We keep getting asked for a strong, quick servo by people who build RC cars and small walking robots. They run them most days, so they don't want a motor that wears out in a season. I'd like us to make a standard-size digital RC servo: 15 kg cm (1.47 N m) at stall and 0.085 s per 60° on a 6 V receiver supply. It should also work a 2.5 kg load up and down on a 20 mm horn for long spells, in air up to 35 °C. Indoor and dry-weather use only.

It has to drop into what people already own. That means a 41 × 20.5 mm tray cut-out, four grommets in 4.5 mm holes on a 48 × 10 mm pattern, and 25-tooth horns (5.9 mm across) with an M3 screw. It takes the usual three-pin 2.54 mm receiver plug and 1 to 2 ms pulses. Please keep it under 80 g with its lead, and no more than 28 mm deep below the mounting ears. Give it at least 250 mm of lead, at least 60° of commanded travel each way, and no more than half a degree of play at the horn. What people break is the gears near the output, so they should be able to change those with a screwdriver.

Plan on 10,000 a year. I want it built for 45 dollars or less, parts and labour. You know our shop: small cut gears and plastic mouldings. Two things we can't do are grind a hole as small as 2 mm, and hob or broach the fine outside teeth that the horns fit on.

**Design reasoning**

**What the stall torque asks of a 20 mm wide box**

Two numbers set the drive: 1.47 N m at stall, and 60° in 0.085 s, which is about 706°/s or 118 rpm. On a 20 mm horn, stall is 74 N. The long-duty load, 2.5 kg on the same horn, is 2.5 × 9.81 × 0.02 = 0.49 N m, a third of stall. I size strength on the first and heat on the second.

A brushed motor would be cheaper, but its brushes are the part that wears out in a season. I take a bought brushless motor with Hall sensors: 17 mm across, 17 mm long, 24,800 rpm, and 11 mN m at 4.8 A. A 20 mm can would give more torque, but the stack under the ears is 25.1 mm with the short one. Another 3 mm makes 28.1 mm, over the limit.

24,800 / 118 gives a ratio of 210. Three stages don't fit. If the last stays at 3:1, the other two must each do 8.4:1, and an 84-tooth wheel at module 0.3 is 25 mm across in a 20.5 mm cut-out. Four stages do fit: 10:50, 12:48, 10:35 and 11:33. They run on two fixed pins and the output axis. The motor sits under the rear pin, and the centres are 9, 9, 9 and 11 mm.

The height is saved at the rear pin. The motor pinion needs a hood over it to carry that pin. A flat second wheel would have to sit above the hood and its bush, 3.25 mm higher. So wheel B is a cup that drops over the hood, with its teeth round the rim.

**Teeth, pins and play**

At the last mesh, 1.47 N m on an 8.25 mm pitch radius is 178 N. The pinion's root sees about 178 / (4.2 × 0.5 × 0.27) = 310 MPa. The flanks see about 1,500 MPa at the pitch point, and about 880 MPa at the long-duty load. That calls for case-hardened steel, so the output gear, wheel C and pinions A, B and C are 16MnCr5. Wheel B is 42CrMo4 bar, quenched and tempered. Wheel A carries only 11 mN m / 1.5 mm = 7.3 N, so it is a 1 mm brass disc.

Each of pinions A, B and C is cut separately and pressed into its wheel, because a hob can't run out against a larger wheel. The pinion's own teeth, turned down at one end, key it. In steel wheels B and C they enter broached holes; in brass wheel A they bite into a plain bore. We can't grind 2 mm bores, so they are plugged during hardening and reamed to 2.02 mm after pressing. They run on hardened 2 mm dowels, which sit in brass bushes.

Play at the horn comes mostly from the last two meshes. Tooth thinning of 0.03 mm at 8.25 mm is 0.21°. The mesh before adds 0.04 mm at 7 mm, divided by 3, or 0.11°. All four give 0.36°, and pin clearance brings it to about 0.65°. Less backlash would bind more often, since I allow each moulded seat's axis a position zone of 0.11 mm. Even so, I estimate that some 6% of a lot will show a tight spot at final test. Those can't ship as they are, so their rework belongs in the cost.

**Holding the output**

Plain bushes would add friction exactly where the side load is highest, so the output runs in two open ball bearings. An MR106 sits in the cover. An MR126 sits inside the hub under the output gear, on a spigot. Their mid-planes are 9.15 mm apart. With a 20 mm horn at stall, the upper bearing carries about 170 N of its 218 N static rating and the lower about 180 N of 295 N. A 12 mm horn at full stall pushes the upper one past its rating. That stays open: either this bearing must get stronger, or the buyer must agree to a shortest horn in the instructions.

The output gear is one piece, from potentiometer socket to spline. Its weakest ring is the neck under the spline, 5 mm outside and 3 mm inside: 16 × 1,470 × 5 / (π × (5⁴ − 3⁴)) = 69 MPa in torsion. Since we can't hob or broach the 25 spline teeth, they are started as milled flutes and rolled to form. That route is new to us, so the first pieces must be tried with a horn.

A potentiometer under the output plugs straight into the gear. It reads the output itself, so gear play doesn't shift the measured angle. A pin in the gear meets shoulders in the cover at 100° each way, beyond the 75° that the controller commands.

**Getting the heat out, and the case**

At 0.5 N m the motor draws about 1.6 A, and 1.6² × 1.05 Ω is some 2.7 W while lifting. A plastic case all round would trap that. I make the middle of the case an aluminium band, with the motor in a bored seat and heat-sink paste between. Milling it from solid would work, but the cost target counts against it. Instead it is a slice of our own 6063 extrusion, 15 mm long, with only the ends and the motor seat machined.

The top cover, gear deck and bottom cover are PA6-GF30 mouldings. At 10,000 a year they pay for their tools, and each parts in a plain two-plate mould without slides. The deck carries motor, potentiometer, pins and lower bearing, and lies inside the cover's skirt. Four 1.7 × 28 screws from below clamp everything and bite about 5.5 mm into the cover.

**Board and lead**

One four-layer board lies flat under the motor. The motor's eight pins solder straight into it, which saves a harness and its labour. A 0.3 mm film keeps the can off the board. The potentiometer has three short wires and a keyed plug.

The supply must reach the motor at stall: 1.05 Ω × 4.8 A takes 5.0 of the 6 V. About 300 mm of 22 AWG, out and back, drops 0.15 V, which leaves enough for the fuse and the bridge while the winding is cold. At 65 °C the winding has some 18% more resistance and takes 5.9 V, too much. The faster winding asked for below needs less voltage for the same torque, and its hot stall must be worked out. A rubber sleeve grips the lead in a notch of the bottom cover. No cable crosses the output joint.

**Assembly and service**

Pinions are pressed into wheels and reamed. Gear A slides sideways under the hood, and its pin goes through it. Lower bearing, motor and potentiometer follow, then gear B, output and gear C, each by hand. The cover goes on, the band slides up over the motor, and the board is raised onto two pegs and soldered. Strain relief, bottom cover and screws close it.

For service, four screws free the top cover, and gear C, the output gear and gear B lift out. Gear A goes in before the motor, so I count its replacement as a bench job.

**Check against the brief**

- Stall torque 1.47 N m: to be tested, cold and hot. With a cold winding, 11 mN m × 210 gets there if the greased train reaches 64%. Hot, this motor can't draw its full 4.8 A, which the faster winding must make good.
- Speed: missed. 24,800 / 210 is 0.085 s per 60°, with no margin for drag in the gears. The motor needs a faster winding, by as much as the drag measured in a first gear train. Its stall current rises in step: 10% makes 5.3 A, and only a train that reaches 68%, not 64%, brings that back to the plug's 5 A.
- 2.5 kg on 20 mm for long spells at 35 °C: to be tested. I estimate the band at 30 K over the air, so 65 °C; the firmware must cut back at 70 °C.
- Motor life: no brushes to wear; hours to be tested.
- Tray: to be tested. The case is 40.3 × 20.2 mm and passes, but the rubber strain relief stands out 4.3 mm, so that end must go in first, at a slant.
- Grommet pattern and M3 screw: met, with 4.5 mm holes at 48 × 10 mm and an M3 thread 5 mm deep. Horn fit on the rolled spline: to be tested.
- Plug and pulses: plug met, three ways at 2.54 mm; pulse response to be tested with the firmware.
- Depth below the ears: met, 25.1 of 28 mm.
- Mass: met, 69 g with lead, under 80 g.
- Lead: met, about 300 mm for the 250 mm asked.
- Travel: met by the mechanism, whose stops lie at 100° each way; the firmware is to command 75°, where 60° is needed.
- Play of 0.5°: missed, about 0.65°. Question for the buyer: is that close enough, or should we pay to machine the bush and bearing seats after moulding, so that the teeth need less backlash? Pin clearance keeps its 0.29°, so the teeth must come down from 0.36° to 0.21°, and machined samples must show that they still turn freely.
- Gears changed with a screwdriver: met for the output gear and gears B and C.
- 45 dollars: not costed. The extruded band, slide-free case moulds, directly soldered motor and standard bearings and pins serve it, but parts and labour must be added up before release.

There are no seals and no guard against a reversed supply. I accept the first for dry use. But without a fuse, a shorted bridge or a reversed battery could set the lead alight, so the board has a 7 A chip fuse in its 6 V line. The 4.8 A of stall is 69% of its rating. At 14 A it opens within 5 s, in which the copper of the 22 AWG cores warms by about 50 K. Between 7 and 14 A it is slower, so samples must show that the cores stay sound there. A reversed battery can still cost the user the board. The board needs a transistor that blocks it, unless the buyer chooses to go without.

The model that follows doesn't have the faster motor, and its seats are left as moulded. I won't release it until that motor is in, the cost is added up, and play, the upper bearing's load and the reversed battery are settled with the buyer.

design.py (build123d, millimetres) builds the pieces and their assembly, and ends with product, the parts list, where each made piece names the folder of its shop programs. Its other words: bodies: what moves as one, the first standing still; joins: how the copies of a body hold; joints: a tree, each at 0 in the pose drawn; stops: copies that meet at the end of a range; couples: gears, screws, belts and cables; cables: drawn only; order: each copy with the way it comes from, and how far; show: about six seconds of the product at work; yearly: how many are made in a year; spec: the ratings, loads, sizes and flows of such a product; drives: what moves each axis; tools: tool points with their payload; tolerances: datums, sizes and fits that matter, by piece. Part 1 of 2:

FILE: design.py
"""Standard-size brushless digital RC servo: 1.47 N m and 0.085 s per 60 degrees at 6 V, through four spur stages."""

import functools
import math

from build123d import *


# Case: x across, y along it toward the output, z up from the base
LENGTH, WIDTH, CORNER_R = 40.3, 20.2, 1.0
BAND_Z0, BAND_Z1 = 6.5, 21.5
DECK_TOP, SKIRT_T, SKIRT_PLAY = 23.5, 0.85, 0.05  # the top cover's skirt goes round the deck, and clamps it onto the band
DRAFT, FINE_DRAFT = 1.0, 0.6
COVER_WALL, BOTTOM_WALL, BAND_WALL = 1.2, 1.4, 1.4
SCREW_D, SCREW_X, SCREW_Y, SCREW_L = 1.7, 7.5, 17.55, 28  # four case screws from below
SCREW_PITCH, SCREW_HEAD_D, SCREW_HEAD_H = 0.64, 3.4, 1.6
SCREW_CLEAR_D, SCREW_PILOT_D, PILOT_Z, SCREW_BOSS_R = 1.9, 1.45, 31.0, 1.9
LIP_T, LIP_DOWN, LIP_L, LIP_Y = 0.9, 1.5, 8.0, 7.0  # lips that locate the deck in the band
BAND_PLAY = 0.15  # a side, between moulded lips and the extrusion
LEAD_IN, INSIDE_R = 0.3, 0.4

# Mounting ears: standard servo pattern of 48 x 10 for rubber grommets
EAR_Z0, EAR_Z1, EAR_SPAN, EAR_W = 25.1, 27.6, 54.4, 18.4
MOUNT_PITCH_X, MOUNT_PITCH_Y, MOUNT_D, MOUNT_SLOT, PRONG_R = 10, 48, 4.5, 2.8, 0.3
RIB_T, RIB_END, RIB_LOW, RIB_HIGH = 1.4, 26.4, 28.0, 30.0

# Gear housing of the top cover
HOUSING_END, ROOF_Z, SHOULDER_R = 20.0, 37.2, 3.2
FRONT_R, REAR_R, STEP_Y = 4.4, 3.6, -13.6  # corners at the output end and the motor end; the roof's step
SLOPE_Z, SLOPE_Y = 33.0, 16.6  # the bevel at the output end
LOW_Z, PAD_Z, PAD_W, RAMP_W, RAMP_Y, RAMP_Z = 33.2, 34.3, 7.3, 9.0, -19.2, 37.4  # corner pads and ramp at the motor end
PLATEAU_Z, PLATEAU_W, PLATEAU_Y, PLATEAU_END, PLATEAU_R, PLATEAU_SLOPE = 38.1, 13.0, -12.9, 7.8, 1.8, 10
TONGUE_Z, TONGUE_W, TONGUE_Y, TONGUE_R = 37.7, 5.0, 17.6, 1.5
BOSS_Z, BOSS_D, BOSS_SLOPE, EDGE_R = 38.7, 13.8, 15, 0.5
LABEL_W, LABEL_L, LABEL_T, LABEL_R, LABEL_Y = 10.0, 13.5, 0.3, 1.0, -5.0
ROOM_R, HANGING_BOSS_H, TIE_T, TIE_DEPTH, GEAR_GAP = 2.5, 2.4, 1.0, 1.0, 0.3  # inside the cover

# Gear train as (module, teeth, profile shift, what the hob takes off each tooth's thickness): 50/10 x 48/12 x 35/10 x 33/11 = 210 to 1
MOTOR_PINION, WHEEL_A = (0.3, 10, 0.4, 0.02), (0.3, 50, -0.4, 0.04)
PINION_A, WHEEL_B = (0.3, 12, 0.35, 0.02), (0.3, 48, -0.35, 0.02)
PINION_B, WHEEL_C = (0.4, 10, 0.4, 0.01), (0.4, 35, -0.4, 0.03)
PINION_C, OUTPUT_WHEEL = (0.5, 11, 0.4, 0.01), (0.5, 33, -0.4, 0.02)
PRESSURE_ANGLE = 20
OUTPUT_Y = 10.0
AXIS_ZONE, NOSE_BAND, STUB_BAND = 0.11, 0.04, 0.012  # the zone that holds each moulded seat's axis; plus or minus on the motor's pilot, and on the keyed stubs and their holes
CENTRE_Y = OUTPUT_Y - PINION_C[0] * (PINION_C[1] + OUTPUT_WHEEL[1]) / 2
REAR_Y = CENTRE_Y - PINION_B[0] * (PINION_B[1] + WHEEL_C[1]) / 2  # rear pin, with the motor under it
PIN_D, CENTRE_PIN_L, REAR_PIN_L, REAR_PIN_Z = 2.0, 14, 10, 26.3  # ISO 8734 dowels, shut in between their seats' floors
BUSH_BORE, PIN_BORE = 2.01, 2.02  # a push fit in the bushes, a running fit in the pinions, whose bores are plugged in hardening and sized last, after pressing; with the teeth, 0.65 degrees of play at the horn
BUSH_D, BUSH_L, BUSH_PRESS, BUSH_PROUD, BUSH_BOSS_D = 4.0, 1.8, 0.1, 0.2, 6.4  # the press is over the knurl
DECK_BUSH_Z, POST_BUSH_Z, COVER_BUSH_Z = 22.3, 27.05, 34.7  # these leave the greased gears 0.2 of end play
MOTOR_PINION_Z, MOTOR_PINION_L = 22.9, 2.5
WHEEL_A_Z, WHEEL_A_T, PINION_A_L, STUB_A_D = 24.15, 1.0, 3.4, 3.7
THRUST_D, THRUST_L = 3.0, 0.3  # pinion A's plain end, on which gear C runs
WHEEL_B_Z, WHEEL_B_T, PINION_B_Z, PINION_B_L, STUB_B_D = 25.6, 1.5, 28.9, 5.65, 4.3
CUP_D, CUP_BORE, CUP_H, CUP_WEB = 10.2, 8.2, 4.9, 1.5  # wheel B is a cup over the motor pinion's hood
GEAR_C_TOP, WHEEL_C_T, PINION_C_L, STUB_C_D, STUB_C_L = 34.6, 2.4, 7.0, 5.8, 2.55
STUB_PRESS, STUB_BITE, EDGE_BREAK = 0.03, 0.08, 0.1  # the unhardened stub teeth carry the torque: keyed in the broached wheels, biting into the brass one

# Output gear; its rolled, parallel spline is the 25T standard of RC horns, with an M3 screw
SPLINE_TEETH, SPLINE_D, SPLINE_ROOT_D, SPLINE_LAND = 25, 5.9, 5.25, 0.1
SPLINE_Z, OUTPUT_TOP, SPLINE_CHAMFER = 38.65, 42.4, 0.4
HORN_THREAD, HORN_THREAD_L, HORN_DRILL_D, HORN_DRILL_L = 3, 5.0, 2.5, 6.4
OUTPUT_Z, OUTPUT_T, HUB_D, COLLAR_D, END_FLOAT = 27.6, 4.2, 14.2, 6.8, 0.15
NECK_D, NECK_Z, SHAFT_HOLE_D = 5.0, 37.65, 6.2  # the serration runs out in the neck
UPPER_BEARING, UPPER_BEARING_Z = (6, 10, 2.5), 35.0  # open MR106: bore, outside, width; 218 N static, 170 N at stall on a 20 mm horn
LOWER_BEARING, LOWER_BEARING_Z = (6, 12, 3), 25.6  # open MR126; 295 N static, 180 N at stall on a 20 mm horn
PUSH_FIT = 0.005  # the gear's ground seats slide by hand into the upper bearing and over the lower one
SEAT_PLAY, CRUSH, CRUSH_R, CRUSH_RIBS = 0.02, 0.1, 0.5, 4  # the other rings are pressed onto ribs in the nylon
BEARING_RELIEF, RING_LAND, UNDERCUT_W, UNDERCUT_H = 0.25, 0.6, 0.5, 0.15  # undercuts for the grinding wheel
KEY_FLATS, KEY_W, KEY_R, SOCKET_L, CHIP_ROOM_D, CHIP_ROOM_L = 2.4, 3.2, 0.5, 3.2, 2.3, 0.8  # broached socket for the potentiometer
KEY_SPRING, KEY_SLIT, KEY_SLIT_L = 0.06, 0.6, 4.5  # its shaft's slit end springs into the socket without play
TRAVEL, STOP_R = 100, 5.9  # degrees each way to the stop shoulders, and the pin's radius
STOP_Z, CRADLE_R = 32.25, 1.1
STOP_PLAN = [(5.3, 0.65), (9.6, 0.65), (9.6, 4.4), (6.5, 4.4), (4.9, 3.4)]  # a shoulder: outward, and on past the stopped pin's centre
STOP_PIN_L, STOP_PIN_IN, STOP_PIN_OVER = 5, 2.2, 2.08  # DIN 1473 grooved pin: its depth, and the size over its ridges once driven

# Gear deck
DECK_FLOOR_Z, DECK_RIM = 22.9, 2.1
GATE_NOTCH_W, GATE_NOTCH_DEPTH = 4.0, 0.5  # keeps the gate's stub off the cover's skirt
HOOD_D, HOOD_BORE, HOOD_CEILING, HOOD_Z, HOOD_MOUTH = 7.4, 5.0, 25.6, 26.9, 1.0
SPIGOT_FOOT_D, SPIGOT_BORE, SPIGOT_L = 7.2, 3.4, 2.9
PEDESTAL_D, PEDESTAL_Z, PEDESTAL_FLAT, BRACE_T, BRACE_REACH, KEEL_W, KEEL_Z = 8.0, 25.25, 3.05, 2.0, 8.5, 4.6, 23.8
SMALL_SCREW_D, SMALL_CLEAR_D, POT_PILOT_D, POT_PILOT_L = 1.6, 1.8, 1.35, 5.9  # screws of motor and potentiometer
LEG_X, LEG_Y, LEG_D, PEG_D, PEG_L, PEG_HOLE = 6.6, 13.4, 2.4, 1.2, 2.2, 1.35  # two legs whose pegs clock the board

# Centre band
CHAMBER_FROM, BEAD_L, BEAD_T = 6.0, 2.8, 1.2

# Motor, potentiometer and board
MOTOR_D, MOTOR_L, MOTOR_NOSE_D, MOTOR_NOSE_H, MOTOR_PLAY = 17.0, 17.0, 6.0, 0.8, 0.05
SEAT_AS_EXTRUDED = MOTOR_D - 0.5  # the band's motor seat before it is bored
MOTOR_SHAFT_D, MOTOR_SHAFT_L, PILOT_PLAY = 1.5, 20.6, 0.1  # the shaft's rear end is open to the press's anvil
KNURL_D, KNURL_L = 1.56, 2.0  # its front end is knurled for the pinion, and drawn over the crests
MOTOR_SCREW_PITCH, MOTOR_FLANGE_T, CAN_T, END_CAP_T, COIL_BORE, MAGNET_D = 11, 3.2, 1.2, 2.0, 9.6, 9.0
TERMINAL_R, TERMINAL_D, TERMINAL_HOLE = 4.0, 0.8, 1.05
PHASE_ANGLES, HALL_ANGLES = (30, 90, 150), (210, 240, 270, 300, 330)
POT_W, POT_H, POT_SHAFT_D, POT_COLLAR_D, POT_COLLAR_H = 10.0, 6.5, 3.0, 4.4, 0.8
POT_SCREW_PITCH, POT_EAR_T, POT_BOSS_D, POT_LUG_X, POT_LUG_L, POT_LUG_PITCH = 13.8, 0.8, 3.4, -4.2, 2.0, 2.4
WIPER_Z, WIPER_D, WIPER_T, UNIT_PLAY = -3.0, 7.8, 1.0, 0.04
BOARD_Z, BOARD_T, BOARD_W, BOARD_Y0, BOARD_Y1, BOARD_GAP = 3.2, 1.0, 16.4, -17.1, 17.4, 0.5
LEAD_PAD_Y, LEAD_PAD_PITCH, LEAD_HOLE = 13.6, 2.2, 1.0
FUSE_Y, FUSE_L, FUSE_W, FUSE_H = 3.0, 3.2, 1.6, 0.8  # chip fuse in the 6 V line, between the motor's can and the potentiometer's wires
FILM_T, FILM_D, FILM_BORE = 0.3, 16.4, 10.2

# The potentiometer's 24 mm wires lie in an S and end in a JST SH plug, 3 ways at 1.0
SH_X, SH_Y, SH_PITCH = 5.4, 9.2, 1.0
SH_W, SH_L, SH_H, SH_MATED = 2.9, 5.0, 4.25, 6.3
SH_NOSE_W, SH_NOSE_L, SH_NOSE_H, SH_KEY, SH_GRIP = 1.7, 4.0, 3.0, 0.5, 0.04
POT_WIRE_D, LOOP_LOW, LOOP_HIGH = 0.6, 6.3, 14.4

# Bottom cover and strain relief
FOOT_H, FOOT_ANGLE, END_BEVEL = 1.2, 35, 1.6
FLOOR_T, COUNTERBORE_D, COUNTERBORE_H, HEAD_BOSS_R, HEAD_BOSS_Z = 1.3, 3.8, 2.1, 2.8, 3.0
CAN_GAP = 0.35  # round the motor's can
LUG_H, LUG_T, SIDE_LUG_Y, SIDE_LUG_L, END_LUG_X, END_LUG_L = 1.0, 0.9, 4.0, 1.0, 5.2, 1.0
LEDGE_Y, LEDGE_W, LEDGE_T, LEDGE_GAP = 11.5, 1.6, 1.0, 0.15
NOTCH_W, NOTCH_Z, RELIEF_FLANGE, RELIEF_TAIL = 5.6, 3.3, 0.8, 3.5
RELIEF_SQUEEZE, CORE_WEB = 0.15, 0.5  # 15% of the sleeve's wall; the web that joins the cores

# Lead of three 22 AWG cores and its JR plug, for 0.64 square pins at 2.54
CORE_D = 1.3
PLUG_L, PLUG_W, PLUG_T, PLUG_PITCH, PLUG_BEVEL, PLUG_MOUTH = 14.0, 7.9, 2.6, 2.54, 0.5, 1.0
WINDOW_Y, WINDOW_L, LANCE_Y, LANCE_L, LANCE_W = 5.5, 5.0, 6.5, 3.2, 1.1
CONTACT_W, CONTACT_BORE, CONTACT_Y, CONTACT_L, BARREL_L = 1.7, 0.7, 1.0, 12.0, 5.0
PLUG_AT, PLUG_TURN, PLUG_TIP, PLUG_LEAN = (118.3, -73.7), 18, 12, 12
LEAD_PATH = [(-0.5, 31.4, 6.4, 75), (-2.6, 38, 10.4, 50), (-0.6, 42.8, 11, 0), (6, 49, 7.3, 20), (8.1, 60.2, 5, 30), (8.5, 70.5, 3.5, 30),
             (11.5, 78, 2.5, 25), (18.4, 80.6, 2.2, 10), (27.5, 78, 2.2, -10), (34.8, 71.4, 2.2, -15), (39, 61.8, 2.4, 0), (36.8, 49.8, 3, 5),
             (34.9, 33.4, 4, 25), (32.9, 15.8, 5, 30), (29.8, 2.8, 6, 20), (26.7, -3.2, 6.4, 0), (26.9, -5.6, 6.5, 0), (29.3, -5, 6.8, 0),
             (36.7, -1.5, 8, -5), (46.7, 2.4, 10, -30), (57.5, 5, 12, -80), (69, 4.3, 13, -120), (81.5, 0, 14, -145), (93, -8, 14, -175),
             (102, -16, 13, -190), (106.2, -23.5, 11.5, -200), (107.6, -33, 9, -210), (110, -42.5, 6.5, -240), (112.3, -51, 4, -295)]

BOARD_TOP = BOARD_Z + BOARD_T
LEAD_Z = BOARD_TOP + CORE_D / 2
MOTOR_REAR_Z = BAND_Z1 - MOTOR_L
POT_Z = BAND_Z1 - POT_H
STUB_B_L = WHEEL_B_Z + CUP_H - PINION_B_Z
LIP_INSET = BAND_WALL + BAND_PLAY
DECK_END = LENGTH / 2 - SKIRT_T - SKIRT_PLAY
JOURNAL_D, POCKET_D = UPPER_BEARING[0] - PUSH_FIT, LOWER_BEARING[1] + PUSH_FIT
COLLAR_Z = UPPER_BEARING_Z - END_FLOAT
SOCKET_Z = LOWER_BEARING_Z + LOWER_BEARING[2] + BEARING_RELIEF
STOP_PIN_Z = OUTPUT_Z + OUTPUT_T - STOP_PIN_IN
SCREWS = [(sx * SCREW_X, sy * SCREW_Y) for sy in (-1, 1) for sx in (-1, 1)]
MOTOR_SCREWS = [(side * MOTOR_SCREW_PITCH / 2, REAR_Y) for side in (-1, 1)]
POT_SCREWS = [(0, OUTPUT_Y + side * POT_SCREW_PITCH / 2) for side in (-1, 1)]
TERMINALS = [(TERMINAL_R * math.cos(math.radians(a)), REAR_Y + TERMINAL_R * math.sin(math.radians(a))) for a in PHASE_ANGLES + HALL_ANGLES]
LEAD_PADS = [(k * LEAD_PAD_PITCH, LEAD_PAD_Y) for k in (-1, 0, 1)]  # ground, supply, signal
LEGS = [(side * LEG_X, LEG_Y) for side in (-1, 1)]
ON_BASE = (Align.CENTER, Align.CENTER, Align.MIN)
UNDER = (Align.CENTER, Align.CENTER, Align.MAX)


def level(z):
    return Plane.XY.offset(z)


def tip_d(gear):
    module, teeth, shift, _ = gear
    return module * (teeth + 2 + 2 * shift)


def root_d(gear):
    module, teeth, shift, _ = gear
    return module * (teeth - 2.5 + 2 * shift)


def ratio(wheel, pinion):
    return wheel[1] / pinion[1]


def flank(gear, top_d):
    """One involute flank from the root up to top_d, as (radius, half the tooth's angle)."""
    module, teeth, shift, thinned = gear
    alpha = math.radians(PRESSURE_ANGLE)
    base_r, root_r = module * teeth / 2 * math.cos(alpha), root_d(gear) / 2
    at_pitch = (math.pi / 2 + 2 * shift * math.tan(alpha) - thinned / module) / teeth
    points = []
    for share in (0, 0.25, 0.6, 1):
        r = root_r + share * (top_d / 2 - root_r)
        roll = math.acos(min(base_r / r, 1))
        points.append((r, at_pitch + math.tan(alpha) - alpha - math.tan(roll) + roll))
    return points


def toothed(gear):
    """The outline of a spur gear, with a tooth on +x."""
    side, step = flank(gear, tip_d(gear)), 2 * math.pi / gear[1]
    polar = lambda r, a: (r * math.cos(a), r * math.sin(a))
    with BuildSketch() as outline:
        with BuildLine():
            for a in (k * step for k in range(gear[1])):
                rising = [polar(r, a - half) for r, half in side]
                falling = [polar(r, a + half) for r, half in reversed(side)]
                Spline(*rising)
                ThreePointArc(rising[-1], polar(side[-1][0], a), falling[0])
                Spline(*falling)
                ThreePointArc(falling[-1], polar(side[0][0], a + step / 2), polar(side[0][0], a + step - side[0][1]))
        make_face()
    return outline.sketch


def footprint(z, inset=0.0, radius=CORNER_R):
    with BuildSketch(level(z)) as outline:
        RectangleRounded(WIDTH - 2 * inset, LENGTH - 2 * inset, radius)
    return outline.sketch


def corner_blocks(radius):
    """The four corners of the case, out to a radius round each screw."""
    with BuildSketch() as blocks:
        reach = 5
        with Locations(*[(x + math.copysign(reach - radius, x), y + math.copysign(reach - radius, y)) for x, y in SCREWS]):
            RectangleRounded(2 * reach, 2 * reach, radius)
    return blocks.sketch


def room_plan(z, wall, boss_r):
    """The inside of a case section between its walls and screw bosses."""
    with BuildSketch(level(z)) as plan:
        Rectangle(WIDTH - 2 * wall, LENGTH - 2 * wall)
        add(corner_blocks(boss_r), mode=Mode.SUBTRACT)
        fillet([v for v in plan.vertices() if abs(v.X) > WIDTH / 2 - wall - 0.01 or abs(v.Y) > LENGTH / 2 - wall - 0.01], INSIDE_R)
    return plan.sketch


def mouth(d, way):
    """What the lead-in takes off a bore of diameter d that runs from z = 0 up (way 1) or down (-1)."""
    with BuildPart() as cone:
        with BuildSketch(Plane.XZ):
            Polygon((0, 0), (d / 2 + LEAD_IN, 0), (0, way * (d / 2 + LEAD_IN)), align=None)
        revolve(axis=Axis.Z)
        Box(2 * d, 2 * d, 4 * LEAD_IN, mode=Mode.INTERSECT)
    return cone.part


def mound(x, width, y0, y1, r0, r1, z0, z1, edge_r, draft=DRAFT):
    """A drafted block from y0 to y1 with corners of r0 and r1 and a rounded top edge."""
    with BuildPart() as block:
        with BuildSketch(level(z0)) as plan:
            with Locations((x, (y0 + y1) / 2)):
                Rectangle(width, y1 - y0)
            fillet(plan.vertices().group_by(Axis.Y)[0], r0)
            fillet(plan.vertices().group_by(Axis.Y)[-1], r1)
        extrude(amount=z1 - z0, taper=draft)
        if edge_r:
            fillet(block.edges().group_by(Axis.Z)[-1], edge_r)
    return block.part


def wedge(points, width, draft=DRAFT):
    """A side outline (y, z) carried across x; its flanks lean in toward the top."""
    ys, zs = [p[0] for p in points], [p[1] for p in points]
    with BuildPart() as block:
        with BuildSketch(level(min(zs))):
            with Locations((0, (min(ys) + max(ys)) / 2)):
                Rectangle(width, max(ys) - min(ys) + 2)
        extrude(amount=max(zs) - min(zs), taper=draft)
        with BuildSketch(Plane.YZ):
            Polygon(*points, align=None)
        extrude(amount=width, both=True, mode=Mode.INTERSECT)
    return block.part


def end_bevel(inset):
    """What the bevel takes off the output end of the gear housing, or of its room."""
    slope = (ROOF_Z - SLOPE_Z) / (HOUSING_END - SLOPE_Y)
    shift = inset * math.hypot(1, slope) / slope
    with BuildPart() as cut:
        with BuildSketch(Plane.YZ):
            Polygon((HOUSING_END + 1 - shift, SLOPE_Z - slope), (HOUSING_END + 1 - shift, ROOF_Z + slope), (SLOPE_Y - 1 - shift, ROOF_Z + slope), align=None)
        extrude(amount=WIDTH, both=True)
    return cut.part


def ribbed_seat(z, d, way):
    """A moulded seat for a bearing's ring of diameter d, with crush ribs: way 1 a bore, -1 a spigot."""
    with BuildSketch(level(z)) as seat:
        with Locations((0, OUTPUT_Y)):
            Circle((d + way * SEAT_PLAY) / 2)
            with PolarLocations((d - way * CRUSH) / 2 + way * CRUSH_R, CRUSH_RIBS):
                Circle(CRUSH_R, mode=Mode.SUBTRACT if way > 0 else Mode.ADD)
    return seat.sketch


@functools.cache
def gear_room():
    """The hollow of the top cover, with its bosses and stop shoulders left standing."""
    width, end, roof = WIDTH - 2 * COVER_WALL, LENGTH / 2 - COVER_WALL, ROOF_Z - COVER_WALL
    with BuildPart() as room:
        add(mound(0, width, STEP_Y + COVER_WALL, end, ROOM_R, ROOM_R, DECK_TOP, roof, SHOULDER_R - COVER_WALL, FINE_DRAFT))
        add(end_bevel(COVER_WALL), mode=Mode.SUBTRACT)
        add(mound(0, width, -end, CENTRE_Y, CORNER_R, CORNER_R, DECK_TOP, LOW_Z - COVER_WALL, 0, FINE_DRAFT))
        add(wedge([(1 - end, LOW_Z - 2), (REAR_Y, LOW_Z - 2), (REAR_Y, roof), (1 - end, LOW_Z - 0.8)], RAMP_W - 2 * COVER_WALL))
        add(mound(0, PLATEAU_W - 2 * COVER_WALL, REAR_Y, OUTPUT_Y, CORNER_R, CORNER_R, roof - TIE_DEPTH, PLATEAU_Z - FLOOR_T, 0))
        # Screw bosses in the corners; those at the output end are hollowed for the output gear
        with BuildPart(mode=Mode.SUBTRACT):
            for corner in corner_blocks(SCREW_BOSS_R).faces():
                extrude(level(DECK_TOP) * corner, ROOF_Z - DECK_TOP, taper=-FINE_DRAFT)
            with BuildSketch(level(DECK_TOP)):
                with Locations((0, OUTPUT_Y)):
                    Circle(tip_d(OUTPUT_WHEEL) / 2 + GEAR_GAP)
            extrude(amount=ROOF_Z - DECK_TOP, taper=FINE_DRAFT, mode=Mode.SUBTRACT)
        # Bosses for the bushes and the bearing, tied by a rib
        with BuildSketch(level(COVER_BUSH_Z + BUSH_PROUD)):
            with Locations((0, CENTRE_Y), (0, REAR_Y)):
                Circle(BUSH_BOSS_D / 2)
        extrude(amount=HANGING_BOSS_H, taper=-DRAFT, mode=Mode.SUBTRACT)
        with BuildSketch(level(UPPER_BEARING_Z)):
            with Locations((0, OUTPUT_Y)):
                Circle(UPPER_BEARING[1] / 2 + COVER_WALL)
        extrude(amount=HANGING_BOSS_H, taper=-DRAFT, mode=Mode.SUBTRACT)
        with Locations((0, 0, roof - TIE_DEPTH)):
            Box(TIE_T, OUTPUT_Y - REAR_Y, HANGING_BOSS_H, align=ON_BASE, mode=Mode.SUBTRACT)
        # The stop pin seats in the cradle of one of these shoulders at each end of its travel
        with BuildPart(mode=Mode.SUBTRACT):
            stopped = Location((0, OUTPUT_Y), 90 - TRAVEL)
            with BuildSketch(level(STOP_Z)):
                with Locations(stopped):
                    Polygon(*[(out, -past) for out, past in reversed(STOP_PLAN)], align=None)
            extrude(amount=ROOF_Z - STOP_Z, taper=-FINE_DRAFT)
            with BuildSketch(level(STOP_Z)):
                with Locations(stopped * Location((STOP_R, CRADLE_R - PIN_D / 2))):
                    Circle(CRADLE_R)
            extrude(amount=UPPER_BEARING_Z - STOP_Z, mode=Mode.SUBTRACT)
            mirror(about=Plane.YZ)
    return room.part


@functools.cache
def make_top_cover():
    _, bearing_d, seat_l = UPPER_BEARING
    with BuildPart() as cover:
        # Gear housing with round shoulders, bevelled at the output end
        add(mound(0, WIDTH, STEP_Y, HOUSING_END, REAR_R, FRONT_R, EAR_Z0, ROOF_Z, SHOULDER_R))
        add(end_bevel(0), mode=Mode.SUBTRACT)
        # Motor end: a ramp between two round corner pads
        add(mound(0, WIDTH - PAD_W, -HOUSING_END, REAR_Y, CORNER_R, CORNER_R, EAR_Z1, LOW_Z, EDGE_R))
        for side in (-1, 1):
            add(mound(side * (WIDTH - PAD_W) / 2, PAD_W, -HOUSING_END, REAR_Y + 2, REAR_R, CORNER_R, EAR_Z0, PAD_Z, EDGE_R))
        add(wedge([(RAMP_Y, LOW_Z - 2), (REAR_Y, LOW_Z - 2), (REAR_Y, RAMP_Z), (RAMP_Y, LOW_Z)], RAMP_W))
        # Label plateau, output boss and the tongue in front of it
        add(mound(0, PLATEAU_W, PLATEAU_Y, PLATEAU_END, PLATEAU_R, CORNER_R, ROOF_Z - 2, PLATEAU_Z, EDGE_R, PLATEAU_SLOPE))
        add(mound(0, TONGUE_W, OUTPUT_Y, TONGUE_Y, TONGUE_R, TONGUE_R, ROOF_Z - 2, TONGUE_Z, INSIDE_R, BOSS_SLOPE))
        with BuildSketch(level(ROOF_Z - 1)):
            with Locations((0, OUTPUT_Y)):
                Circle(BOSS_D / 2)
        extrude(amount=BOSS_Z - ROOF_Z + 1, taper=BOSS_SLOPE)
        fillet(cover.edges().group_by(Axis.Z)[-1], EDGE_R)
        # Flange and skirt, flush with the housing's sides and drafted both ways from the underside of the ears
        extrude(footprint(EAR_Z0), EAR_Z1 - EAR_Z0, taper=DRAFT)
        extrude(footprint(EAR_Z0), BAND_Z1 + SKIRT_PLAY - EAR_Z0, taper=FINE_DRAFT)
        # Ears, each with two open slots and a rib
        with BuildSketch(level(EAR_Z0)) as ears:
            RectangleRounded(EAR_W, EAR_SPAN, CORNER_R)
            with GridLocations(MOUNT_PITCH_X, MOUNT_PITCH_Y, 2, 2):
                Circle(MOUNT_D / 2, mode=Mode.SUBTRACT)
            with GridLocations(MOUNT_PITCH_X, EAR_SPAN, 2, 2):
                Rectangle(MOUNT_SLOT, EAR_SPAN - MOUNT_PITCH_Y, mode=Mode.SUBTRACT)
            fillet([v for v in ears.vertices() if abs(abs(abs(v.X) - MOUNT_PITCH_X / 2) - MOUNT_SLOT / 2) < 0.01], PRONG_R)
        extrude(amount=EAR_Z1 - EAR_Z0)
        rib = [(RIB_END, EAR_Z1 - 1), (RIB_END - 0.1, RIB_LOW), (HOUSING_END - 0.5, RIB_HIGH)]
        add(wedge(rib + [(-y, z) for y, z in reversed(rib)], RIB_T))
        add(gear_room(), mode=Mode.SUBTRACT)
        # Rebate for the deck, with a lead-in
        extrude(footprint(BAND_Z1, SKIRT_T, INSIDE_R), DECK_TOP - BAND_Z1, mode=Mode.SUBTRACT)
        chamfer(cover.faces().sort_by(Axis.Z)[0].inner_wires()[0].edges(), LEAD_IN)
        # Bearing seat, relieved over the inner ring, and the shaft's hole
        extrude(ribbed_seat(UPPER_BEARING_Z, bearing_d, 1), seat_l, mode=Mode.SUBTRACT)
        with Locations((0, OUTPUT_Y, UPPER_BEARING_Z)):
            add(mouth(bearing_d, 1), mode=Mode.SUBTRACT)
            Cylinder(bearing_d / 2 - RING_LAND, seat_l + BEARING_RELIEF, align=ON_BASE, mode=Mode.SUBTRACT)
            Cylinder(SHAFT_HOLE_D / 2, BOSS_Z - UPPER_BEARING_Z, align=ON_BASE, mode=Mode.SUBTRACT)
        # Bush seats, each with a well over its pin's end, and screw pilots
        with Locations((0, CENTRE_Y, COVER_BUSH_Z), (0, REAR_Y, COVER_BUSH_Z)):
            Cylinder((BUSH_D - BUSH_PRESS) / 2, BUSH_L, align=ON_BASE, mode=Mode.SUBTRACT)
            Cylinder(PIN_D / 2 + LEAD_IN, BUSH_L + END_FLOAT, align=ON_BASE, mode=Mode.SUBTRACT)
            with Locations((0, 0, BUSH_PROUD)):
                add(mouth(BUSH_D - BUSH_PRESS, 1), mode=Mode.SUBTRACT)
        with Locations(*[(x, y, DECK_TOP) for x, y in SCREWS]):
            Cylinder(SCREW_PILOT_D / 2, PILOT_Z - DECK_TOP, align=ON_BASE, mode=Mode.SUBTRACT)
            add(mouth(SCREW_PILOT_D, 1), mode=Mode.SUBTRACT)
    return cover.part


@functools.cache
def hood_hollow():
    """The motor pinion's room under the hood, open toward wheel A."""
    with BuildPart() as hollow:
        with BuildSketch(level(BAND_Z1)):
            with Locations((0, REAR_Y)):
                Circle(HOOD_D / 2 + 0.15)
            with Locations((0, REAR_Y + HOOD_MOUTH)):
                Rectangle(2 * HOOD_D, HOOD_D, align=(Align.CENTER, Align.MIN), mode=Mode.INTERSECT)
        extrude(amount=HOOD_CEILING - BAND_Z1, taper=DRAFT)
        with BuildSketch(level(BAND_Z1)):
            with Locations((0, REAR_Y)):
                Circle(HOOD_BORE / 2)
        extrude(amount=HOOD_CEILING - BAND_Z1, taper=DRAFT)
    return hollow.part


@functools.cache
def make_gear_deck():
    """Carries motor, potentiometer, board, pins and lower bearing, inside the top cover's skirt."""
    spigot_top = LOWER_BEARING_Z + SPIGOT_L
    with BuildPart() as deck:
        extrude(footprint(BAND_Z1, SKIRT_T + SKIRT_PLAY, INSIDE_R), DECK_TOP - BAND_Z1)
        extrude(room_plan(DECK_FLOOR_Z, DECK_RIM, SCREW_BOSS_R), DECK_TOP - DECK_FLOOR_Z, mode=Mode.SUBTRACT)
        # The gate lies in a notch of the edge that locates the cover
        with BuildSketch(level(BAND_Z1)):
            with Locations((0, DECK_END)):
                RectangleRounded(GATE_NOTCH_W, 2 * GATE_NOTCH_DEPTH, INSIDE_R)
        extrude(amount=DECK_TOP - BAND_Z1, mode=Mode.SUBTRACT)
        # Lips that locate the band, and the potentiometer's slot
        with BuildSketch(level(BAND_Z1)):
            with Locations((0, LIP_Y)):
                with GridLocations(WIDTH - 2 * LIP_INSET - LIP_T, 0, 2, 1):
                    Rectangle(LIP_T, LIP_L)
            with Locations((0, OUTPUT_Y)):
                with GridLocations(POT_W + 2 * PILOT_PLAY + LIP_T, 0, 2, 1):
                    Rectangle(LIP_T, POT_W - 2)
        extrude(amount=-LIP_DOWN)
        chamfer(deck.edges().group_by(Axis.Z)[0], LEAD_IN)
        with BuildSketch(level(BAND_Z1)):
            with Locations(*POT_SCREWS):
                Circle(POT_BOSS_D / 2)
        extrude(amount=POT_EAR_T - POT_H, taper=FINE_DRAFT)
        # Legs on which the board stands while it is soldered; their pegs enter it before the motor's pins do
        with BuildSketch(level(BAND_Z1)):
            with Locations(*LEGS):
                Circle(LEG_D / 2)
        extrude(amount=BOARD_TOP - BAND_Z1, taper=FINE_DRAFT)
        with Locations(*[(x, y, BOARD_TOP) for x, y in LEGS]):
            Cylinder(PEG_D / 2, PEG_L, align=UNDER)
        chamfer(deck.edges().group_by(Axis.Z)[0], LEAD_IN)
        # Pedestal of the output with the lower bearing's shoulder, flattened toward wheel A and braced to three sides
        with BuildPart():
            with BuildSketch(level(DECK_FLOOR_Z)):
                with Locations((0, OUTPUT_Y)):
                    Circle(PEDESTAL_D / 2)
                    Rectangle(2 * BRACE_REACH, BRACE_T)
                    Rectangle(BRACE_T, BRACE_REACH, align=(Align.CENTER, Align.MIN))
            extrude(amount=PEDESTAL_Z - DECK_FLOOR_Z, taper=FINE_DRAFT)
            with Locations((0, OUTPUT_Y, PEDESTAL_Z)):
                Cylinder(SPIGOT_FOOT_D / 2, LOWER_BEARING_Z - PEDESTAL_Z, align=ON_BASE)
            split(bisect_by=Plane.XZ.offset(PEDESTAL_FLAT - OUTPUT_Y), keep=Keep.BOTTOM)
        with Locations((0, (CENTRE_Y + OUTPUT_Y) / 2, DECK_FLOOR_Z)):
            Box(KEEL_W, OUTPUT_Y - CENTRE_Y, KEEL_Z - DECK_FLOOR_Z, align=ON_BASE)
        # Spigot for the lower bearing
        extrude(ribbed_seat(LOWER_BEARING_Z, LOWER_BEARING[0], -1), SPIGOT_L - LEAD_IN)
        with Locations((0, OUTPUT_Y, spigot_top)):
            Cone((LOWER_BEARING[0] - SEAT_PLAY) / 2, LOWER_BEARING[0] / 2 - LEAD_IN, LEAD_IN, align=UNDER)
        # Hood over the motor pinion
        with BuildSketch(level(DECK_FLOOR_Z)):
            with Locations((0, REAR_Y)):
                Circle(HOOD_D / 2)
        extrude(amount=HOOD_Z - DECK_FLOOR_Z, taper=DRAFT)
        # Bosses for the bushes of the centre pin and, on the hood, the rear pin
        for y, foot, seat in ((CENTRE_Y, DECK_FLOOR_Z, DECK_BUSH_Z), (REAR_Y, HOOD_Z, POST_BUSH_Z)):
            top = seat + BUSH_L - BUSH_PROUD
            with Locations((0, y, top)):
                Cylinder(BUSH_BOSS_D / 2, top - foot, align=UNDER)
                Cylinder((BUSH_D - BUSH_PRESS) / 2, top - seat, align=UNDER, mode=Mode.SUBTRACT)
                add(mouth(BUSH_D - BUSH_PRESS, -1), mode=Mode.SUBTRACT)
        with Locations((0, REAR_Y, REAR_PIN_Z)):
            Cylinder(PIN_D / 2 + LEAD_IN, REAR_PIN_L, align=ON_BASE, mode=Mode.SUBTRACT)
        add(hood_hollow(), mode=Mode.SUBTRACT)
        # Pilots for motor and potentiometer, and the screw holes; the motor's is open toward wheel A and sets that mesh, so it has no play
        for y, d, high in ((REAR_Y, MOTOR_NOSE_D, MOTOR_NOSE_H), (OUTPUT_Y, POT_COLLAR_D + 2 * PILOT_PLAY, POT_COLLAR_H)):
            with Locations((0, y, BAND_Z1)):
                Cylinder(d / 2, high + PILOT_PLAY, align=ON_BASE, mode=Mode.SUBTRACT)
                add(mouth(d, 1), mode=Mode.SUBTRACT)
        with BuildSketch(level(BAND_Z1)):
            with Locations((0, OUTPUT_Y)):
                Circle(SPIGOT_BORE / 2)
        extrude(amount=spigot_top - BAND_Z1, taper=FINE_DRAFT, mode=Mode.SUBTRACT)
        with Locations(*[(x, y, BAND_Z1) for x, y in SCREWS]):
            Cylinder(SCREW_CLEAR_D / 2, DECK_TOP - BAND_Z1, align=ON_BASE, mode=Mode.SUBTRACT)
        with Locations(*[(x, y, BAND_Z1) for x, y in MOTOR_SCREWS]):
            Cylinder(SMALL_CLEAR_D / 2, DECK_FLOOR_Z - BAND_Z1, align=ON_BASE, mode=Mode.SUBTRACT)
        with Locations(*[(x, y, POT_Z + POT_EAR_T) for x, y in POT_SCREWS]):
            Cylinder(POT_PILOT_D / 2, POT_PILOT_L, align=ON_BASE, mode=Mode.SUBTRACT)
            add(mouth(POT_PILOT_D, 1), mode=Mode.SUBTRACT)
    return deck.part


def band_section(seat_d):
    """The extruded section: a motor seat with two horns, and a chamber for the potentiometer."""
    channel_r = WIDTH / 2 - BAND_WALL - SCREW_X
    with BuildSketch() as motor_void:
        with Locations((0, REAR_Y)):
            Circle(seat_d / 2)
        with Locations((0, -SCREW_Y)):
            SlotCenterToCenter(2 * SCREW_X, 2 * channel_r)
        fillet([v for v in motor_void.vertices() if abs(v.X) < SCREW_X - 0.1], INSIDE_R)
    with BuildSketch() as chamber:
        RectangleRounded(WIDTH - 2 * BAND_WALL, LENGTH - 2 * BAND_WALL, channel_r)
        with Locations((0, REAR_Y + CHAMBER_FROM)):
            Rectangle(WIDTH, LENGTH, align=(Align.CENTER, Align.MAX), mode=Mode.SUBTRACT)
        with Locations((0, REAR_Y)):
            Circle(MOTOR_D / 2 + BAND_WALL, mode=Mode.SUBTRACT)
        fillet([v for v in chamber.vertices() if v.Y < 0], INSIDE_R)
        # A bead on each side wall closes the corner to a screw channel
        with Locations(*[(side * (WIDTH / 2 - BAND_WALL), SCREW_Y - channel_r - BEAD_T / 2) for side in (-1, 1)]):
            SlotOverall(BEAD_L, BEAD_T, mode=Mode.SUBTRACT)
    with BuildSketch() as section:
        RectangleRounded(WIDTH, LENGTH, CORNER_R)
        add(motor_void.sketch, mode=Mode.SUBTRACT)
        add(chamber.sketch, mode=Mode.SUBTRACT)
    return section.sketch


@functools.cache
def make_centre_band():
    seat_r = (MOTOR_D + MOTOR_PLAY) / 2
    with BuildPart() as band:
        extrude(band_section(SEAT_AS_EXTRUDED), BAND_Z1 - BAND_Z0)
        # The bored seat, smeared with heat-sink paste, carries the motor's heat into the band
        with Locations((0, REAR_Y, 0)):
            Cylinder(seat_r, BAND_Z1 - BAND_Z0, align=ON_BASE, mode=Mode.SUBTRACT)
        with Locations((0, REAR_Y, BAND_Z1 - BAND_Z0)):
            Cone(seat_r, seat_r + LEAD_IN, LEAD_IN, align=UNDER, mode=Mode.SUBTRACT)
    return band.part


def lead_notch():
    """The bottom cover's notch for the strain relief."""
    with BuildPart() as notch:
        with BuildSketch(level(NOTCH_Z)):
            with Locations((0, LENGTH / 2 - BOTTOM_WALL / 2)):
                Rectangle(NOTCH_W, BOTTOM_WALL + 2)
        extrude(amount=BAND_Z0 - NOTCH_Z, taper=-FINE_DRAFT)
    return notch.part


@functools.cache
def make_bottom_cover():
    with BuildPart() as tray:
        extrude(footprint(BAND_Z0), FOOT_H - BAND_Z0, taper=FINE_DRAFT)
        extrude(tray.faces().sort_by(Axis.Z)[0], FOOT_H, taper=FOOT_ANGLE)
        # The foot is bevelled further at the ends, and notched at the corners for the screw heads
        with BuildSketch(Plane.YZ):
            with GridLocations(LENGTH, 0, 2, 1):
                RegularPolygon(END_BEVEL, 4)
        extrude(amount=SCREW_X - COUNTERBORE_D / 2, both=True, mode=Mode.SUBTRACT)
        extrude(corner_blocks(COUNTERBORE_D / 2), FOOT_H, mode=Mode.SUBTRACT)
        # The hollow steps in round the screw heads, clear of the board
        extrude(room_plan(BAND_Z0, BOTTOM_WALL, SCREW_BOSS_R), HEAD_BOSS_Z - BAND_Z0, taper=FINE_DRAFT, mode=Mode.SUBTRACT)
        extrude(room_plan(HEAD_BOSS_Z, BOTTOM_WALL + 0.1, HEAD_BOSS_R), FLOOR_T - HEAD_BOSS_Z, mode=Mode.SUBTRACT)
        # Walls and bosses are scalloped round the motor's can
        with BuildSketch(level(BOARD_TOP)):
            with Locations((0, REAR_Y)):
                Circle(MOTOR_D / 2 + CAN_GAP)
        extrude(amount=BAND_Z0 - BOARD_TOP, taper=-FINE_DRAFT, mode=Mode.SUBTRACT)
        # Lugs that locate the band, and two ledges that shut the board in under the deck's legs
        thick = 2 * BAND_PLAY + LUG_T
        with BuildSketch(level(FLOOR_T)):
            with Locations((0, SIDE_LUG_Y)):
                with GridLocations(WIDTH - 2 * (LIP_INSET + LUG_T) + thick, 0, 2, 1):
                    Rectangle(thick, SIDE_LUG_L)
            with GridLocations(2 * END_LUG_X, LENGTH - 2 * (LIP_INSET + LUG_T) + thick, 2, 2):
                Rectangle(END_LUG_L, thick)
        extrude(amount=BAND_Z0 + LUG_H - FLOOR_T, taper=FINE_DRAFT)
        with BuildSketch(level(BAND_Z0)):
            Rectangle(WIDTH, LENGTH)
            Rectangle(WIDTH - 2 * LIP_INSET, LENGTH - 2 * LIP_INSET, mode=Mode.SUBTRACT)
        extrude(amount=LUG_H, mode=Mode.SUBTRACT)
        chamfer(tray.edges().group_by(Axis.Z)[-1], LEAD_IN)
        with BuildSketch(level(FLOOR_T)):
            with Locations((0, LEDGE_Y)):
                with GridLocations(WIDTH - 2 * BOTTOM_WALL - LEDGE_W, 0, 2, 1):
                    Rectangle(LEDGE_W, LEDGE_T)
        extrude(amount=BOARD_Z - LEDGE_GAP - FLOOR_T)
        # Counterbores
        with Locations(*SCREWS):
            Cylinder(COUNTERBORE_D / 2, COUNTERBORE_H, align=ON_BASE, mode=Mode.SUBTRACT)
            Cylinder(SCREW_CLEAR_D / 2, BAND_Z0, align=ON_BASE, mode=Mode.SUBTRACT)
        add(lead_notch(), mode=Mode.SUBTRACT)
    return tray.part


def lead_passage():
    """The section of the flat lead: three cores and their web."""
    with BuildSketch(Plane.XZ) as passage:
        with Locations((0, LEAD_Z)):
            Rectangle(2 * CORE_D, CORE_WEB)
            with GridLocations(CORE_D, 0, 3, 1):
                Circle(CORE_D / 2)
    return passage.sketch


@functools.cache
def make_strain_relief():
    """Rubber sleeve that the notch and the band squeeze onto the lead; two flanges lap the wall all round. y = 0 is the case's end."""
    high, mid = BAND_Z0 - NOTCH_Z, (BAND_Z0 + NOTCH_Z) / 2
    with BuildPart() as relief:
        with Locations((0, -BOTTOM_WALL / 2, mid)):
            Box(NOTCH_W + 2 * RELIEF_SQUEEZE, BOTTOM_WALL + 0.2, high + 2 * RELIEF_SQUEEZE)
        with Locations((0, RELIEF_FLANGE / 2, mid), (0, -BOTTOM_WALL - 0.1 - RELIEF_FLANGE / 2, mid)):
            Box(NOTCH_W + 2 * RELIEF_FLANGE, RELIEF_FLANGE, high + 2 * RELIEF_FLANGE)
        with BuildSketch(Plane.XZ.offset(-RELIEF_FLANGE)):
            with Locations((0, LEAD_Z)):
                RectangleRounded(NOTCH_W + 0.4, BAND_Z0 - NOTCH_Z, 1)
        extrude(amount=-RELIEF_TAIL, taper=2)
        extrude(lead_passage(), 2 * RELIEF_TAIL, both=True, mode=Mode.SUBTRACT)
    return relief.part


def pinion(gear, length, bore, stub_d=None, stub_l=0, plain_l=0):
    """A bored pinion; from z = 0 its teeth are turned down to the stubs that key it in its wheel."""
    with BuildPart() as part:
        extrude(toothed(gear), length - plain_l)
        if plain_l:
            Cylinder(THRUST_D / 2, length, align=ON_BASE)
        if stub_l:
            with BuildSketch(Plane.XZ):
                Polygon((stub_d / 2 - EDGE_BREAK, 0), (tip_d(gear), 0), (tip_d(gear), stub_l), (stub_d / 2, stub_l), (stub_d / 2, EDGE_BREAK), align=None)
            revolve(axis=Axis.Z, mode=Mode.SUBTRACT)
        Cylinder(bore / 2, length, align=ON_BASE, mode=Mode.SUBTRACT)
        add(mouth(bore, 1), mode=Mode.SUBTRACT)
        if stub_l:
            with Locations((0, 0, length)):
                add(mouth(bore, -1), mode=Mode.SUBTRACT)
    return part.part


def stub_hole(gear, stub_d):
    """The broached hole that takes a pinion's stub teeth; its round floors centre them with a press."""
    side, step = flank(gear, stub_d), 2 * math.pi / gear[1]
    half = [(side[0][0] + 0.12, side[1][1]), side[2], side[3]]
    tooth = [(r, -a) for r, a in half] + [(stub_d / 2, 0)] + half[::-1]
    with BuildSketch() as hole:
        Polygon(*[(r * math.cos(k * step + a), r * math.sin(k * step + a)) for k in range(gear[1]) for r, a in tooth], align=None)
        Circle((stub_d - STUB_PRESS) / 2, mode=Mode.INTERSECT)
    return hole.sketch


@functools.cache
def make_motor_pinion():
    return pinion(MOTOR_PINION, MOTOR_PINION_L, MOTOR_SHAFT_D)


@functools.cache
def make_pinion_a():
    return pinion(PINION_A, PINION_A_L, PIN_BORE, STUB_A_D, WHEEL_A_T, THRUST_L)


@functools.cache
def make_pinion_b():
    return pinion(PINION_B, PINION_B_L, PIN_BORE, STUB_B_D, STUB_B_L)


@functools.cache
def make_pinion_c():
    return pinion(PINION_C, PINION_C_L, PIN_BORE, STUB_C_D, STUB_C_L)


@functools.cache
def make_wheel_a():
    """Pinion A's stub teeth bite into the plain brass bore as a knurl does."""
    with BuildPart() as wheel:
        extrude(toothed(WHEEL_A), WHEEL_A_T)
        Cylinder((STUB_A_D - STUB_BITE) / 2, WHEEL_A_T, align=ON_BASE, mode=Mode.SUBTRACT)
        with Locations((0, 0, WHEEL_A_T)):
            add(mouth(STUB_A_D - STUB_BITE, -1), mode=Mode.SUBTRACT)
    return wheel.part


@functools.cache
def make_wheel_b():
    with BuildPart() as cup:
        Cylinder(CUP_D / 2, CUP_H, align=ON_BASE)
        chamfer(cup.edges().sort_by(Axis.Z)[-1], LEAD_IN)
        extrude(toothed(WHEEL_B), WHEEL_B_T)
        Cylinder(CUP_BORE / 2, CUP_H - CUP_WEB, align=ON_BASE, mode=Mode.SUBTRACT)
        extrude(stub_hole(PINION_B, STUB_B_D), CUP_H, mode=Mode.SUBTRACT)
        with Locations((0, 0, CUP_H)):
            Cone(0, STUB_B_D / 2 + LEAD_IN, STUB_B_D / 2 + LEAD_IN, align=UNDER, mode=Mode.SUBTRACT)
    return cup.part


@functools.cache
def make_wheel_c():
    with BuildPart() as wheel:
        extrude(toothed(WHEEL_C), WHEEL_C_T)
        extrude(stub_hole(PINION_C, STUB_C_D), WHEEL_C_T, mode=Mode.SUBTRACT)
        with Locations((0, 0, WHEEL_C_T)):
            Cone(0, STUB_C_D / 2 + LEAD_IN, STUB_C_D / 2 + LEAD_IN, align=UNDER, mode=Mode.SUBTRACT)
    return wheel.part


def spline_corners():
    """The serration of the 25T horn spline, with a land on each crest and in each root."""
    step, crest, root = 2 * math.pi / SPLINE_TEETH, SPLINE_LAND / SPLINE_D, SPLINE_LAND / SPLINE_ROOT_D
    tooth = [(SPLINE_ROOT_D, root - step / 2), (SPLINE_D, -crest), (SPLINE_D, crest), (SPLINE_ROOT_D, step / 2 - root)]
    return [(d / 2 * math.cos(k * step + a), d / 2 * math.sin(k * step + a)) for k in range(SPLINE_TEETH) for d, a in tooth]


def drill_point(d, angle=140):
    return d / 2 / math.tan(math.radians(angle / 2))

@functools.cache
def make_output_gear():
    """Hub, gear, journal and spline in one, cut from bar; z = 0 is the hub's underside."""
    top, spline_z, neck_z, collar_z, gear_z, socket_z = (z - LOWER_BEARING_Z for z in (OUTPUT_TOP, SPLINE_Z, NECK_Z, COLLAR_Z, OUTPUT_Z, SOCKET_Z))
    spline_r, journal_r, pocket_r, pocket_l = SPLINE_D / 2, JOURNAL_D / 2, POCKET_D / 2, LOWER_BEARING[2]
    with BuildPart() as gear:
        # Spline for a 25T horn, with a lead-in
        with BuildSketch(level(spline_z)):
            Polygon(*spline_corners(), align=None)
        extrude(amount=top - spline_z)
        with BuildSketch(Plane.XZ):
            Polygon((spline_r - SPLINE_CHAMFER - 0.3, top + 0.3), (spline_r + 0.3, top - SPLINE_CHAMFER - 0.3), (spline_r + 0.3, top + 0.3), align=None)
        revolve(axis=Axis.Z, mode=Mode.SUBTRACT)
        # Hub, collar, undercut journal and neck, and the gear
        with BuildSketch(Plane.XZ):
            Polygon((0, 0), (HUB_D / 2, 0), (HUB_D / 2, gear_z + OUTPUT_T), (COLLAR_D / 2, gear_z + OUTPUT_T), (COLLAR_D / 2, collar_z),
                    (journal_r - UNDERCUT_H, collar_z), (journal_r - UNDERCUT_H, collar_z + UNDERCUT_W), (journal_r, collar_z + UNDERCUT_W),
                    (journal_r, neck_z - LEAD_IN), (journal_r - LEAD_IN, neck_z), (NECK_D / 2, neck_z), (NECK_D / 2, spline_z), (0, spline_z), align=None)
        revolve(axis=Axis.Z)
        extrude(level(gear_z) * toothed(OUTPUT_WHEEL), OUTPUT_T)
        # Undercut seat of the lower bearing, relieved over its inner ring
        Cylinder(pocket_r, pocket_l, align=ON_BASE, mode=Mode.SUBTRACT)
        add(mouth(POCKET_D, 1), mode=Mode.SUBTRACT)
        with Locations((0, 0, pocket_l)):
            Cylinder(pocket_r + UNDERCUT_H, UNDERCUT_W, align=UNDER, mode=Mode.SUBTRACT)
        Cylinder(pocket_r - RING_LAND, socket_z, align=ON_BASE, mode=Mode.SUBTRACT)
        # The potentiometer's socket, with a lead-in and room for the broach's chips
        with BuildSketch(level(socket_z)):
            RectangleRounded(KEY_W, KEY_FLATS, KEY_R)
        extrude(amount=SOCKET_L, mode=Mode.SUBTRACT)
        with Locations((0, 0, socket_z)):
            Cone(KEY_W / 2 + LEAD_IN, 0, KEY_W / 2 + LEAD_IN, align=ON_BASE, mode=Mode.SUBTRACT)
            Cylinder(CHIP_ROOM_D / 2, SOCKET_L + CHIP_ROOM_L, align=ON_BASE, mode=Mode.SUBTRACT)
            with Locations((0, 0, SOCKET_L + CHIP_ROOM_L)):
                Cone(CHIP_ROOM_D / 2, 0, drill_point(CHIP_ROOM_D), align=ON_BASE, mode=Mode.SUBTRACT)
        # Blind hole for the stop pin, among teeth that never mesh
        with Locations((0, STOP_R, gear_z + OUTPUT_T)):
            Cylinder(PIN_D / 2, STOP_PIN_IN, align=UNDER, mode=Mode.SUBTRACT)
            add(mouth(PIN_D, -1), mode=Mode.SUBTRACT)
            with Locations((0, 0, -STOP_PIN_IN)):
                Cone(0, PIN_D / 2, drill_point(PIN_D, 118), align=UNDER, mode=Mode.SUBTRACT)
        # M3 thread for the horn's screw
        with Locations((0, 0, top)):
            add(mouth(HORN_THREAD, -1), mode=Mode.SUBTRACT)
            Cylinder(HORN_THREAD / 2, HORN_THREAD_L, align=UNDER, mode=Mode.SUBTRACT)
            Cylinder(HORN_DRILL_D / 2, HORN_DRILL_L, align=UNDER, mode=Mode.SUBTRACT)
        with Locations((0, 0, top - HORN_DRILL_L)):
            Cone(0, HORN_DRILL_D / 2, drill_point(HORN_DRILL_D), align=UNDER, mode=Mode.SUBTRACT)
    return gear.part


def make_pin_bush():
    """Knurled brass bush that takes the end of a gear pin."""
    with BuildPart() as bush:
        Cylinder(BUSH_D / 2, BUSH_L, align=ON_BASE)
        Cylinder(BUSH_BORE / 2, BUSH_L, align=ON_BASE, mode=Mode.SUBTRACT)
        chamfer(bush.edges().filter_by(GeomType.CIRCLE), LEAD_IN)
    return bush.part


def board_outline():
    with BuildSketch() as outline:
        with Locations((0, (BOARD_Y0 + BOARD_Y1) / 2)):
            Rectangle(BOARD_W, BOARD_Y1 - BOARD_Y0)
        add(corner_blocks(SCREW_BOSS_R + BOARD_GAP), mode=Mode.SUBTRACT)
        with Locations((-WIDTH / 2, SIDE_LUG_Y), (WIDTH / 2, SIDE_LUG_Y)):
            RectangleRounded(2 * (LIP_INSET + LUG_T + BOARD_GAP), SIDE_LUG_L + 2 * BOARD_GAP, 0.6, mode=Mode.SUBTRACT)
    return outline.sketch


def make_control_board():
    """Four layers: controller, regulator, three-phase bridge, current shunt and thermistor."""
    with BuildPart() as board:
        extrude(board_outline(), BOARD_T)
        for pads, d in ((TERMINALS, TERMINAL_HOLE), (LEAD_PADS, LEAD_HOLE), (LEGS, PEG_HOLE)):
            with Locations(*pads):
                Cylinder(d / 2, BOARD_T, align=ON_BASE, mode=Mode.SUBTRACT)
    return board.part


def make_insulating_film():
    """Keeps the motor's can off the board."""
    with BuildPart() as film:
        with BuildSketch():
            Circle(FILM_D / 2)
            Circle(FILM_BORE / 2, mode=Mode.SUBTRACT)
        extrude(amount=FILM_T)
    return film.part


def make_label():
    with BuildPart() as label:
        with BuildSketch():
            RectangleRounded(LABEL_W, LABEL_L, LABEL_R)
        extrude(amount=LABEL_T)
    return label.part


# Bought parts
def make_motor_stator():
    """Can and front flange; z = 0 is the mounting face."""
    with BuildPart() as can:
        Cylinder(MOTOR_D / 2, MOTOR_L, align=UNDER)
        Cylinder(MOTOR_NOSE_D / 2, MOTOR_NOSE_H, align=ON_BASE)
        chamfer(can.edges().filter_by(GeomType.CIRCLE).group_by(SortBy.RADIUS)[-1], LEAD_IN)
        with Locations((0, 0, -MOTOR_FLANGE_T)):
            Cylinder(MOTOR_D / 2 - CAN_T, MOTOR_L, align=UNDER, mode=Mode.SUBTRACT)
        Cylinder((MOTOR_SHAFT_D + UNIT_PLAY) / 2, 2 * MOTOR_L, mode=Mode.SUBTRACT)
        with GridLocations(MOTOR_SCREW_PITCH, 0, 2, 1):
            Cylinder(SMALL_SCREW_D / 2, MOTOR_FLANGE_T, align=UNDER, mode=Mode.SUBTRACT)
    return can.part


def make_motor_winding():
    with BuildPart() as coil:
        with BuildSketch(level(END_CAP_T - MOTOR_L)):
            Circle(MOTOR_D / 2 - CAN_T)
            Circle(COIL_BORE / 2, mode=Mode.SUBTRACT)
        extrude(amount=MOTOR_L - END_CAP_T - MOTOR_FLANGE_T - 0.5)
    return coil.part


def make_motor_end_cap():
    """Rear bearing and Hall sensors, with three phase pins and five sensor pins."""
    with BuildPart() as cap:
        with BuildSketch(level(-MOTOR_L)):
            Circle(MOTOR_D / 2 - CAN_T)
            Circle((MOTOR_SHAFT_D + UNIT_PLAY) / 2, mode=Mode.SUBTRACT)
        extrude(amount=END_CAP_T)
        with Locations(*[(x, y - REAR_Y, -MOTOR_L) for x, y in TERMINALS]):
            Cylinder(TERMINAL_D / 2, MOTOR_REAR_Z - BOARD_Z + 0.6, align=UNDER)
    return cap.part


def make_motor_rotor():
    with BuildPart() as rotor:
        with Locations((0, 0, 0.2 - MOTOR_L)):
            Cylinder(MOTOR_SHAFT_D / 2, MOTOR_SHAFT_L, align=ON_BASE)
        chamfer(rotor.edges().filter_by(GeomType.CIRCLE), LEAD_IN)
        with Locations((0, 0, END_CAP_T + 0.1 - MOTOR_L)):
            Cylinder(MAGNET_D / 2, MOTOR_L - END_CAP_T - MOTOR_FLANGE_T - 0.2, align=ON_BASE)
        with Locations((0, 0, 0.2 - MOTOR_L + MOTOR_SHAFT_L - LEAD_IN - KNURL_L)):
            Cylinder(KNURL_D / 2, KNURL_L, align=ON_BASE)
    return rotor.part


def make_pot_body():
    """Servo potentiometer with two ears and three lugs; z = 0 is the mounting face."""
    with BuildPart() as body:
        with BuildSketch():
            RectangleRounded(POT_W, POT_W, 0.8)
        extrude(amount=-POT_H)
        Cylinder(POT_COLLAR_D / 2, POT_COLLAR_H, align=ON_BASE)
        with BuildSketch(level(-POT_H)):
            SlotCenterToCenter(POT_SCREW_PITCH, POT_BOSS_D, rotation=90)
            with GridLocations(0, POT_SCREW_PITCH, 1, 2):
                Circle(SMALL_CLEAR_D / 2, mode=Mode.SUBTRACT)
        extrude(amount=POT_EAR_T)
        with Locations((POT_LUG_X, 0, -POT_H)):
            with GridLocations(0, POT_LUG_PITCH, 1, 3):
                Box(0.4, 1.0, POT_LUG_L, align=UNDER)
        with Locations((0, 0, WIPER_Z - UNIT_PLAY)):
            Cylinder((POT_SHAFT_D + UNIT_PLAY) / 2, POT_H, align=ON_BASE, mode=Mode.SUBTRACT)
            Cylinder(WIPER_D / 2 + UNIT_PLAY, WIPER_T + 2 * UNIT_PLAY, align=ON_BASE, mode=Mode.SUBTRACT)
    return body.part


def make_pot_shaft():
    top = SOCKET_Z + SOCKET_L - 2 * END_FLOAT - BAND_Z1
    with BuildPart() as shaft:
        with Locations((0, 0, WIPER_Z)):
            Cylinder(POT_SHAFT_D / 2, top - WIPER_Z, align=ON_BASE)
            Cylinder(WIPER_D / 2, WIPER_T, align=ON_BASE)  # carries the wiper
        chamfer(shaft.edges().sort_by(Axis.Z)[-1], INSIDE_R)
        with Locations((0, 0, top)):
            with GridLocations(0, KEY_FLATS + KEY_SPRING + 1, 1, 2):
                Box(POT_SHAFT_D, 1, SOCKET_L, align=UNDER, mode=Mode.SUBTRACT)
            Box(2 * POT_SHAFT_D, KEY_SLIT, KEY_SLIT_L, align=UNDER, mode=Mode.SUBTRACT)
    return shaft.part


def sh_nose(grip=0.0):
    """The plug's nose and the socket's mouth; a rib off the middle keys them."""
    with BuildSketch(level(SH_H)) as nose:
        Rectangle(SH_NOSE_W + grip, SH_NOSE_L + grip)
        with Locations((SH_NOSE_W / 2, SH_PITCH)):
            Rectangle(SH_KEY, SH_KEY)
    return nose.sketch


def make_pot_socket():
    with BuildPart() as socket:
        Box(SH_W, SH_L, SH_H, align=ON_BASE)
        extrude(sh_nose(), -SH_NOSE_H, mode=Mode.SUBTRACT)
    return socket.part


def make_pot_plug():
    """z = 0 is the board under its socket."""
    with BuildPart() as plug:
        with Locations((0, 0, SH_H)):
            Box(SH_W, SH_L, SH_MATED - SH_H, align=ON_BASE)
        extrude(sh_nose(SH_GRIP), EDGE_BREAK - SH_NOSE_H)
        chamfer(plug.edges().group_by(Axis.Z)[0].filter_by(lambda edge: edge.length > SH_NOSE_W), LEAD_IN)
        with Locations((0, 0, SH_MATED)):
            with GridLocations(0, SH_PITCH, 1, 3):
                Box(POT_WIRE_D + 0.1, POT_WIRE_D + 0.1, SH_MATED - SH_H, align=UNDER, mode=Mode.SUBTRACT)
    return plug.part


def make_fuse():
    with BuildPart() as fuse:
        Box(FUSE_L, FUSE_W, FUSE_H, align=ON_BASE)
    return fuse.part


def ball_track(size):
    """A bearing's pitch radius and the radius of its balls."""
    bore, outside, _ = size
    return (bore + outside) / 4, (outside - bore) * 0.13
